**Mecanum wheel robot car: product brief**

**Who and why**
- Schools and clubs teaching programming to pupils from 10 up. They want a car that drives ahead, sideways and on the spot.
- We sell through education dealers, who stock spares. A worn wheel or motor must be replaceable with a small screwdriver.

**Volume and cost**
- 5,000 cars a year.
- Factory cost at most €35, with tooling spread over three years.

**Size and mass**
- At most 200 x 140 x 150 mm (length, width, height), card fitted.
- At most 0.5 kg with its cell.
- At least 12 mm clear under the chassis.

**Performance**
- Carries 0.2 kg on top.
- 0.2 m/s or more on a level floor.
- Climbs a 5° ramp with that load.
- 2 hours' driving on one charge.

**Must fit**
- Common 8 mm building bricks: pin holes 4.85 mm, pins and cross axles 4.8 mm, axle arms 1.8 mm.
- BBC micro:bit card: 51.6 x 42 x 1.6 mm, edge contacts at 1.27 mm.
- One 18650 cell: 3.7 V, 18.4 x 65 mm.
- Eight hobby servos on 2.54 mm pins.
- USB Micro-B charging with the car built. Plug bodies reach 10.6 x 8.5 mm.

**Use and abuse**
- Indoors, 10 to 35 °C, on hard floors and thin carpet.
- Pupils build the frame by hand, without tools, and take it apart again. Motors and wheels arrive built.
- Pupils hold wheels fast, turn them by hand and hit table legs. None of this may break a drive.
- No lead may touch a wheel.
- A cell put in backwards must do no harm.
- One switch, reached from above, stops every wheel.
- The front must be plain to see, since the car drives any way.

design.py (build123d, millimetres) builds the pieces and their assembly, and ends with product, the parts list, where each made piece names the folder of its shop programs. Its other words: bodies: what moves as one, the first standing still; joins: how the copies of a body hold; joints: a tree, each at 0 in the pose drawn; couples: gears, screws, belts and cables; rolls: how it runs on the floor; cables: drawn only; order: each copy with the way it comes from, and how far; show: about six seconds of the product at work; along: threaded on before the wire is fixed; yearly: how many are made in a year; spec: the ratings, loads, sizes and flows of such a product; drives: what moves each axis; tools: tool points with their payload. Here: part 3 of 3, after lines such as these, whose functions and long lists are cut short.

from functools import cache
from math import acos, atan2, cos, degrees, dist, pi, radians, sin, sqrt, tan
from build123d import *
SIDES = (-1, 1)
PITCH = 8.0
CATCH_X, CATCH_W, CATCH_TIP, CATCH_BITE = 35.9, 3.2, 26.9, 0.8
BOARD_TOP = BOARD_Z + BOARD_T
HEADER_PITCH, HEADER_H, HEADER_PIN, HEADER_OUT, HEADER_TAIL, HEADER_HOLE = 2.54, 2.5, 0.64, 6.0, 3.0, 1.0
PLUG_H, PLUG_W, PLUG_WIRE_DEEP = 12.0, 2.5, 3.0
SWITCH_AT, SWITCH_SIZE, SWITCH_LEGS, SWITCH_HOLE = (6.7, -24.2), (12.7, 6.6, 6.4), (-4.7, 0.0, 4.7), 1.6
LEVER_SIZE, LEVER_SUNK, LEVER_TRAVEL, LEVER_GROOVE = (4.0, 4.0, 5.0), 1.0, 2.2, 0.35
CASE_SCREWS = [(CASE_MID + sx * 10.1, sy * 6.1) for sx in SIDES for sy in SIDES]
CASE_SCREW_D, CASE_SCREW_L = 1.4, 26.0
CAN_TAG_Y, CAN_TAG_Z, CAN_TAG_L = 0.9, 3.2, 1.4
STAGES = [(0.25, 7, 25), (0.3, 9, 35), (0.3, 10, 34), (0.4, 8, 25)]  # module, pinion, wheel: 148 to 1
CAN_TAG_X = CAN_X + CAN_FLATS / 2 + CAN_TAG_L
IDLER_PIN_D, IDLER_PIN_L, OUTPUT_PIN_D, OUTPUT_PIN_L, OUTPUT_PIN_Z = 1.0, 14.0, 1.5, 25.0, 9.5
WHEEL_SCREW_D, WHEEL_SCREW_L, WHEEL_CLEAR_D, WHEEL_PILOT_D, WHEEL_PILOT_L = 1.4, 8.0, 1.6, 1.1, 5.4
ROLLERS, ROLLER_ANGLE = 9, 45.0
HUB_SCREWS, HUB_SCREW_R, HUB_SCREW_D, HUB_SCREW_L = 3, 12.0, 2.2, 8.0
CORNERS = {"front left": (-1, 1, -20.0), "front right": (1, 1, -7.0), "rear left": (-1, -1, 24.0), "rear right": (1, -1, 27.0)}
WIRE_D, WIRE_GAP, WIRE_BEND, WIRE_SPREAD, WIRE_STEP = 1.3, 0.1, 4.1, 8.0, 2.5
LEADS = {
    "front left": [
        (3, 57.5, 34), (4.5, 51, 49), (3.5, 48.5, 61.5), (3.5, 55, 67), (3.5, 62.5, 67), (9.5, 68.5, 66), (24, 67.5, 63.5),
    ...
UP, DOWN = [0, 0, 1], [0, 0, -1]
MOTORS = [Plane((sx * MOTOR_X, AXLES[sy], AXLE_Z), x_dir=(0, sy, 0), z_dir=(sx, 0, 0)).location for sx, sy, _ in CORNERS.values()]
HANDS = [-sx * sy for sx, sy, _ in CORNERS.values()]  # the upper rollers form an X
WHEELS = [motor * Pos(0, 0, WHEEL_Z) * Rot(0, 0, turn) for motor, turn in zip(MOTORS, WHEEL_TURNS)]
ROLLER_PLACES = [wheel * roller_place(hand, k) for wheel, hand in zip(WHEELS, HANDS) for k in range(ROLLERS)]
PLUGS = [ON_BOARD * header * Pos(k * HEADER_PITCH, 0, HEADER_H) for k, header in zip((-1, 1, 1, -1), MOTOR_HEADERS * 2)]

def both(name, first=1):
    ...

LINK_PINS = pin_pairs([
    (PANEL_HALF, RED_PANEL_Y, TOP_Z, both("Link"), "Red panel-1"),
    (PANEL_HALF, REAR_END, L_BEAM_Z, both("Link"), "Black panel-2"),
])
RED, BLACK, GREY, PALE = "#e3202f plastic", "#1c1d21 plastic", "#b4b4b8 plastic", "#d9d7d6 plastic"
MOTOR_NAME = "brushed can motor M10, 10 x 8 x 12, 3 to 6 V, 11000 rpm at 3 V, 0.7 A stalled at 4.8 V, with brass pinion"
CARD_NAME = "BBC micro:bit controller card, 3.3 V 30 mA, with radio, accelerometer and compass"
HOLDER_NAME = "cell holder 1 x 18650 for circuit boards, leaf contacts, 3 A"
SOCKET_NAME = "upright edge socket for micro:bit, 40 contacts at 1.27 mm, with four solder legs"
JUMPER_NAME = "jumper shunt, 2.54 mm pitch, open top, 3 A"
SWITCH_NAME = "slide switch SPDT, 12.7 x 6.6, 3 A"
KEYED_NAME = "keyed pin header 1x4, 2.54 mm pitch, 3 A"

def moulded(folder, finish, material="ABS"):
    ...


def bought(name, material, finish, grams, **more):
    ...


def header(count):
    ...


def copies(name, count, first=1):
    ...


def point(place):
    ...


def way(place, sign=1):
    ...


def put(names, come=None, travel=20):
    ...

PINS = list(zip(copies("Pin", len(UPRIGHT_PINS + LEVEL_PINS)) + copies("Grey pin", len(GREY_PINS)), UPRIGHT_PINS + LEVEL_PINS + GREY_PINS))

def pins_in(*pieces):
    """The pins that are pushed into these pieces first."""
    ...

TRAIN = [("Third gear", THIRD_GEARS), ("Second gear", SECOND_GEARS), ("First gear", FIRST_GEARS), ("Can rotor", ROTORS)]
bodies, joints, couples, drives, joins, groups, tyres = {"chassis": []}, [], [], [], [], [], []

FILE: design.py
for i, corner in enumerate(CORNERS):
    n, wheel, out, back = i + 1, f"{corner} wheel", way(MOTORS[i]), way(MOTORS[i], -1)
    hand, count = "Right" if HANDS[i] > 0 else "Left", HANDS[:n].count(HANDS[i])
    inner, outer = f"{hand} inner hub-{count}", f"{hand} outer hub-{count}"
    pins, cores, treads = (copies(name, ROLLERS, i * ROLLERS + 1) for name in ("Roller pin", "Roller core", "Roller tread"))
    screws, gear_pins = copies("Hub screw", HUB_SCREWS, i * HUB_SCREWS + 1), [f"Idler pin-{n}", f"Output pin-{n}"]
    # Below the clutch's torque the star keys the output gear to the shaft.
    bodies[wheel] = [f"Output gear-{n}", f"Output shaft-{n}", f"Coupling-{n}", inner, outer, f"Wheel screw-{n}", *screws, *pins]
    joints.append({"name": wheel, "type": "hinge", "on": "chassis", "moves": wheel, "at": point(WHEELS[i]), "axis": [-1, 0, 0]})
    leader, driven = wheel, f"Output gear-{n}"
    for (piece, places), (_, pinion_teeth, wheel_teeth) in zip(TRAIN, reversed(STAGES)):
        name = f"{corner} {piece.lower()}"
        bodies[name] = [f"{piece}-{n}"]
        joints.append({"name": name, "type": "hinge", "on": "chassis", "moves": name, "at": point(places[i]), "axis": [-1, 0, 0]})
        couples.append({"follows": name, "drive": leader, "ratio": -wheel_teeth / pinion_teeth, "between": [f"{piece}-{n}", driven]})
        leader, driven = name, f"{piece}-{n}"
    # Peak: (0.32 A at the bridge's limit - 0.06 A idle) x 2.2 mN m/A x 148 x 0.66 for four greased stages = 0.056 N m. Speed: 11000 rpm / 148 = 74 rpm.
    drives.append({"joint": wheel, "by": [f"Can motor-{n}", f"Can rotor-{n}"], "rated": 0.015, "peak": 0.05, "speed": 420, "brake": False})
    tyres.append([wheel, *treads])
    roller_steps = []
    for k, place in enumerate(ROLLER_PLACES[i * ROLLERS : n * ROLLERS]):
        name = f"{corner} roller {k + 1}"
        bodies[name] = [cores[k], treads[k]]
        joints.append({"name": name, "type": "hinge", "on": wheel, "moves": name, "at": point(place), "axis": way(place)})
        joins.append([treads[k], cores[k], "overmould"])
        # The tread is moulded round the core, not slid on
        groups.append({"group": name, "steps": [put(cores[k]), put(treads[k], way(place), 30), put(pins[k], way(place), 35)]})
        roller_steps.append(put(f"@{name}", way(place), 40))
    joins += [[f"Coupling-{n}", f"Output shaft-{n}", "press"], [f"Potting-{n}", f"Motor cover-{n}", "glue"]]
    joins += [[name, f"Motor case-{n}", "press"] for name in gear_pins] + [[name, inner, "press"] for name in pins]
    groups += [
        {"group": f"{corner} motor", "steps": [
            put(f"Motor case-{n}"), put(gear_pins, out), put([f"Can motor-{n}", f"Can rotor-{n}"], back), put(f"Motor cover-{n}", back),
            *[put(f"{piece}-{n}", out) for piece in ("First gear", "Second gear", "Third gear", "Output gear", "Output shaft", "Motor lid")],
            put(copies("Case screw", len(CASE_SCREWS), len(CASE_SCREWS) * i + 1), out, 30), {"put": [f"Potting-{n}"], "in_place": "poured"}]},
        {"group": f"{corner} hub", "steps": [
            put(inner), *roller_steps, put(outer, out, 30), put(screws, out)]},
    ]

bodies["switch"] = ["Power switch lever-1"]
joints.append({"name": "power", "type": "slide", "on": "chassis", "moves": "switch",
               "at": [*SWITCH_AT, BOARD_TOP + SWITCH_SIZE[2]], "axis": [1, 0, 0], "range": [0, LEVER_TRAVEL]})

HEADER_COPIES = list(zip(
    [*both("Yellow header bar"), *both("Red header bar"), *both("Black header bar"),
     "Red power bar-1", "Black power bar-1", "Bus header bar-1", *both("Motor header bar"), "Jumper bar-1"],
    [*copies("Header pins", 6), *both("Power pins"), "Bus header pins-1", *both("Motor header pins"), "Jumper pins-1"],
))
joins += [[name, piece, "snap"] for name, (_, *pieces) in PINS for piece in pieces]
joins += [[name, piece, "snap"] for name, (_, *pieces) in zip(copies("Link pin", 4), LINK_PINS) for piece in pieces]
joins += [[bar, pins, "press"] for bar, pins in HEADER_COPIES]
joins += [[f"Black panel-{1 + i // 2}", f"Motor case-{i + 1}", "snap"] for i in range(4)]
joins += [["Bridge-1", "Top frame-1", "snap"], ["Driver board-1", "Tray-1", "snap"], ["Cell-1", "Cell holder-1", "snap"]]
joins += [["Sleeve-1", "Card-1", "clamp"]]  # the sleeve is stretched over the card
joins += [["Card battery socket-1", "Card-1", "solder"]]
joins += [[name, "Driver board-1", "solder"] for name in [pins for _, pins in HEADER_COPIES] + ["Power switch body-1", "Socket contacts-1", *both("Socket anchor"), *both("Cell contact")]]
# The card, the jumper and the plugs are held by their spring contacts, and pull out by hand
joins += [["Card-1", "Card socket-1", "press"], ["Jumper clip-1", "Jumper pins-1", "press"]]
joins += [[f"Motor plug-{i + 1}", f"Motor header pins-{i % 2 + 1}", "press"] for i in range(4)]

order = groups + [
    {"group": "driver", "steps": [
        put("Driver board-1"), put(["Card socket-1", "Socket contacts-1", *both("Socket anchor")], UP), put(["Cell holder-1", *both("Cell contact")], UP),
        *[put(pair, UP) for pair in HEADER_COPIES], put(["Power switch body-1", "Power switch lever-1"], UP), put(["Jumper cap-1", "Jumper clip-1"], UP)]},
    {"group": "controller", "steps": [put(["Card-1", "Card shells-1", "Card battery socket-1"]), put("Sleeve-1", UP, 45)]},
    put("Base frame-1"), put("Base frame-2", UP), put(pins_in("Base frame"), UP), put(both("Tie beam"), UP),
    *[put(f"@{corner} motor", UP, 30) for corner in CORNERS],
    put(pins_in("Motor case"), UP), put(both("Top frame"), UP), put(both("Black panel"), UP, 30), put(pins_in("Top frame"), UP),
    put([*both("Blue L beam"), *both("Black L beam")], UP),
    *[step for rail in both("Rail") for step in (
        {"group": rail.lower(), "steps": [put(rail), put([name for name, (_, first, _) in PINS if first == rail], UP)]},
        {"put": [f"@{rail.lower()}"], "path": [[0, 0, -PITCH - 0.5], [40 if rail == "Rail-2" else -40, 0, 0]]})],
    {"group": "nose", "steps": [put("Bridge-1"), put(pins_in("Bridge"), [0, -1, 0]), put(["Left fairing-1", "Right fairing-1"], [0, -1, 0])]},
    put("@nose", UP, 40), put(pins_in("Blue L beam", "Black L beam"), UP), put("Deck-1", UP), put(pins_in("Deck"), UP),
    {"group": "top", "steps": [put("Tray-1"), put(pins_in("Tray"), [0, -1, 0]), put("Red panel-1", [0, -1, 0])]},
    put("@top", UP, 40),
    *[step for k, s in enumerate(SIDES) for step in (put([f"Link pin-{k + 1}", f"Link pin-{k + 3}"], [s, 0, 0]), put(f"Link-{k + 1}", [s, 0, 0]))],
    *[put(name, way(MOTORS[i]), 40) for i, corner in enumerate(CORNERS) for name in (f"Coupling-{i + 1}", f"@{corner} hub", f"Wheel screw-{i + 1}")],
    # The board's front edge is tucked under the two stiff catches; then its rear edge swings down past the two that spring.
    {"put": ["@driver"], "turn": {"at": [0, CATCH_TIP, BOARD_TOP], "axis": [-1, 0, 0], "angle": 10}, "path": [[0, -2, 0.4], [0, 0, 30]]},
    put(both("Motor plug"), UP), put(both("Motor plug", 3), UP), put("Cell-1", UP, 30), put("@controller", UP, 30),
]

def lead_pair(motor, plug, points):
    """The red and the black wire from a motor's tags into its plug, side by side and spreading at both ends."""
    centre = motor * Pos(CAN_TAG_X, 0, CAN_TAG_Z - WIRE_BEND)
    *bend, mouth = [centre * Rot(0, angle, 0) * Pos(0, 0, WIRE_BEND) for angle in (0, 30, 60, 90)]  # out through the cover
    out, top = mouth.x_axis.direction, plug.position + (0, 0, PLUG_H)
    path = Spline(mouth.position, *[(-out.X * x, y, z) for x, y, z in points], top, tangents=(out, DOWN), tangent_scalars=(1, 1))
    steps = round(path.length / WIRE_STEP)
    stations, across = [], Vector(UP)
    for k in range(steps + 1):
        ahead = path % (k / steps)
        across = (across - ahead * across.dot(ahead)).normalized()
        stations.append((k / steps, path @ (k / steps), ahead, across))
    twist, close = (degrees(atan2(-across.X, across.Y)) + 90) % 180 - 90, (WIRE_D + WIRE_GAP) / 2
    for sign, finish in zip(SIDES, ("#e8222e plastic", "#141416 plastic")):
        spots = []
        for t, at, ahead, across in stations:
            start, end = (max(0, 1 - part * path.length / WIRE_SPREAD) for part in (t, 1 - t))
            half = close + (CAN_TAG_Y - close) * start + (HEADER_PITCH / 2 - close) * end
            spots.append(at + across.rotate(Axis((0, 0, 0), ahead), twist * t) * sign * half)
        ways = [out] + [(b - a).normalized() for a, b in zip(spots, spots[2:])] + [Vector(DOWN)]
        rows = [(place.position + (0, 0, sign * CAN_TAG_Y), place.x_axis.direction) for place in bend]
        rows += [*zip(spots, ways), (spots[-1] - (0, 0, PLUG_WIRE_DEEP), ways[-1])]
        yield {"d": WIRE_D, "finish": finish, "through": [["chassis", *[[round(v, 3) for v in vector] for vector in row]] for row in rows]}


# Rails, all on the driver board:
#   VM    3.7 V, 3 A    from the 18650 cell through a 4 A fuse, a transistor that blocks a reversed cell, the protection (4 A) and the slide switch;
#                       5 V at the screw terminal takes over ahead of the switch, through a resettable fuse and a diode, and a transistor then shuts the cell off.
#                       It carries the motors at their limit (1.3 A) with both rails below at full load (1.3 + 0.3 A); servos share what these leave
#   +5V   5 V, 0.8 A    boost stage from VM, for the 5 V header and the colour lamps
#   +3V3  3 V, 0.3 A    3.3 V regulator from VM, for the card, the PWM chip and the buzzer; a Schottky diode behind it keeps the card's own USB supply out of VM
#   VBUS  5 V, 0.25 A   from the micro-USB socket, for the charger, which a thermistor under the cell holds to 5 to 47 C
# Motors, 0.2 A running, each on one bridge of a DRV8833 (0.5 A lasting, 2 A peak, set to limit at 0.32 A), by two 26 AWG wires and a 3 A plug:
#   front left   bridge U6 B, left header, rear plug        front right  bridge U7 B, right header, rear plug
#   rear left    bridge U6 A, left header, front plug       rear right   bridge U7 A, right header, front plug
# The accelerometer, the compass and the radio are on the card, which reaches the board through the edge socket.
# There are no brakes or encoders. The slide switch is the stop: it cuts VM, and with it all four drives, on either supply and with the card on its USB lead.
cables = [wire for motor, plug, corner in zip(MOTORS, PLUGS, CORNERS) for wire in lead_pair(motor, plug, LEADS[corner])]

product = {
    "name": "Mecanum wheel robot car",
    "yearly": 5000,
    "pieces": {
        "Base frame": moulded("base_frame", BLACK),
        "Top frame": moulded("top_frame", BLACK),
        "Tie beam": moulded("tie_beam", BLACK),
        "Rail": moulded("rail", BLACK),
        "Blue L beam": moulded("l_beam", "#0a6cb8 plastic"),
        "Black L beam": moulded("l_beam", BLACK),
        "Black panel": moulded("curved_panel", BLACK),
        "Red panel": moulded("curved_panel", RED),
        "Link": moulded("link", "#f6f3ea plastic"),
        "Bridge": moulded("bridge", BLACK),
        "Left fairing": moulded("left_fairing", RED),
        "Right fairing": moulded("right_fairing", RED),
        "Deck": moulded("deck", BLACK),
        "Tray": moulded("tray", GREY),
        "Pin": moulded("pin", BLACK, "acetal (POM)"),
        "Grey pin": moulded("pin", GREY, "acetal (POM)"),
        "Link pin": moulded("link_pin", BLACK, "acetal (POM)"),
        "Motor case": moulded("motor_case", RED),
        "Motor lid": moulded("motor_lid", RED, "acetal (POM)"),
        "Motor cover": moulded("motor_cover", RED),
        "Case screw": {"bought": f"TAPPING {CASE_SCREW_D:g}x{CASE_SCREW_L:g}"},
        "Idler pin": bought(f"hardened and ground gear shaft {IDLER_PIN_D:g} x {IDLER_PIN_L:g}", "hardened steel", "steel", 0.09),
        "Output pin": bought(f"hardened and ground gear shaft {OUTPUT_PIN_D:g} x {OUTPUT_PIN_L:g}", "hardened steel", "steel", 0.35),
        "Potting": bought("hot-melt adhesive for electronics", "polyamide hot melt", "#d9c79a plastic", 0.04),
        "Can motor": bought(MOTOR_NAME, "steel, nickel plated", "nickel", 3.6),
        "Can rotor": bought(MOTOR_NAME, "brass", "brass", 0.13),
        "First gear": moulded("first_gear", "white plastic", "PA6"),
        "Second gear": moulded("second_gear", "white plastic", "PA6"),
        "Third gear": moulded("third_gear", "white plastic", "PA6"),
        "Output gear": moulded("output_gear", "white plastic", "acetal (POM)"),
        "Output shaft": moulded("output_shaft", "white plastic", "PA6"),
        "Coupling": moulded("coupling", PALE, "acetal (POM)"),
        "Right inner hub": moulded("right_inner_hub", PALE),
        "Right outer hub": moulded("right_outer_hub", PALE),
        "Left inner hub": moulded("left_inner_hub", PALE),
        "Left outer hub": moulded("left_outer_hub", PALE),
        "Hub screw": {"bought": f"TAPPING {HUB_SCREW_D:g}x{HUB_SCREW_L:g}"},
        "Wheel screw": {"bought": f"TAPPING {WHEEL_SCREW_D:g}x{WHEEL_SCREW_L:g}"},
        "Roller pin": {"folder": "roller_pin", "material": "stainless steel 304", "finish": "stainless steel"},
        "Roller core": moulded("roller_core", "#e9e8ee plastic", "PP"),
        "Roller tread": moulded("roller_tread", "#2b2d35 rubber", "TPE"),
        "Driver board": {"folder": "driver_board", "material": "FR4", "finish": "black plastic"},
        "Yellow header bar": bought(header(8), "pbt", "#eaa836 plastic", 0.16),
        "Red header bar": bought(header(8), "pbt", "#d9465f plastic", 0.16),
        "Black header bar": bought(header(8), "pbt", BLACK, 0.16),
        "Header pins": bought(header(8), "brass, tinned", "tin", 0.32),
        "Red power bar": bought(header(3), "pbt", "#d9465f plastic", 0.06),
        "Black power bar": bought(header(3), "pbt", BLACK, 0.06),
        "Power pins": bought(header(3), "brass, tinned", "tin", 0.12),
        "Bus header bar": bought(header(4), "pbt", BLACK, 0.08),
        "Bus header pins": bought(header(4), "brass, tinned", "tin", 0.16),
        "Motor header bar": bought(KEYED_NAME, "pbt", BLACK, 0.18),
        "Motor header pins": bought(KEYED_NAME, "brass, tinned", "tin", 0.16),
        "Motor plug": bought("keyed crimp plug, 2 poles, 2.54 mm pitch, 3 A", "pa6", BLACK, 0.25),
        "Jumper bar": bought(header(2), "pbt", BLACK, 0.04),
        "Jumper pins": bought(header(2), "brass, tinned", "tin", 0.08),
        "Jumper cap": bought(JUMPER_NAME, "pbt", BLACK, 0.07),
        "Jumper clip": bought(JUMPER_NAME, "phosphor bronze, tinned", "tin", 0.06),
        "Power switch body": bought(SWITCH_NAME, "steel, nickel plated", "nickel", 1.3),
        "Power switch lever": bought(SWITCH_NAME, "pom", BLACK, 0.12),
        "Cell holder": bought(HOLDER_NAME, "pa6", BLACK, 7.5),
        "Cell contact": bought(HOLDER_NAME, "spring steel, nickel plated", "nickel", 0.36, flexible=True),
        "Cell": bought("lithium-ion cell 18650, 3.7 V 2200 mAh", "steel can in a pvc sleeve", "#7a62dc plastic", 45),
        "Card socket": bought(SOCKET_NAME, "pbt", BLACK, 3.4),
        "Socket contacts": bought(SOCKET_NAME, "phosphor bronze, tinned", "tin", 0.65, flexible=True),
        "Socket anchor": bought(SOCKET_NAME, "brass, tinned", "tin", 0.11),
        "Card": bought(CARD_NAME, "FR4", BLACK, 7.2),
        "Card shells": bought(CARD_NAME, "stainless steel", "stainless steel", 1.3),
        "Card battery socket": bought(CARD_NAME, "pa6", "#f1e9da plastic", 0.3),
        "Sleeve": moulded("sleeve", "#ff7059 rubber", "silicone"),
    },
    "bodies": bodies,
    "joins": joins,
    "joints": joints,
    "couples": couples,
    "drives": drives,
    "rolls": {"along": [0, 1, 0], "wheels": tyres},
    "tools": [{"on": "Tray-1", "at": [0, 0, BOARD_TOP], "payload_kg": 0.2}],
    "cables": cables,
    "order": order,
    "show": [
        {"move": {"power": LEVER_TRAVEL}, "seconds": 0.5},
        {"move": {"roll": 250}, "seconds": 2},
        {"move": {"roll": -80}, "seconds": 2.2},
        {"move": {"roll": 0}, "seconds": 0.8},
        {"move": {"power": 0}, "seconds": 0.5},
    ],
    "spec": {"size": [125, 173, None], "grams": 385, "volts": 3.7, "watts": 3.5, "run_hours": 2},
}
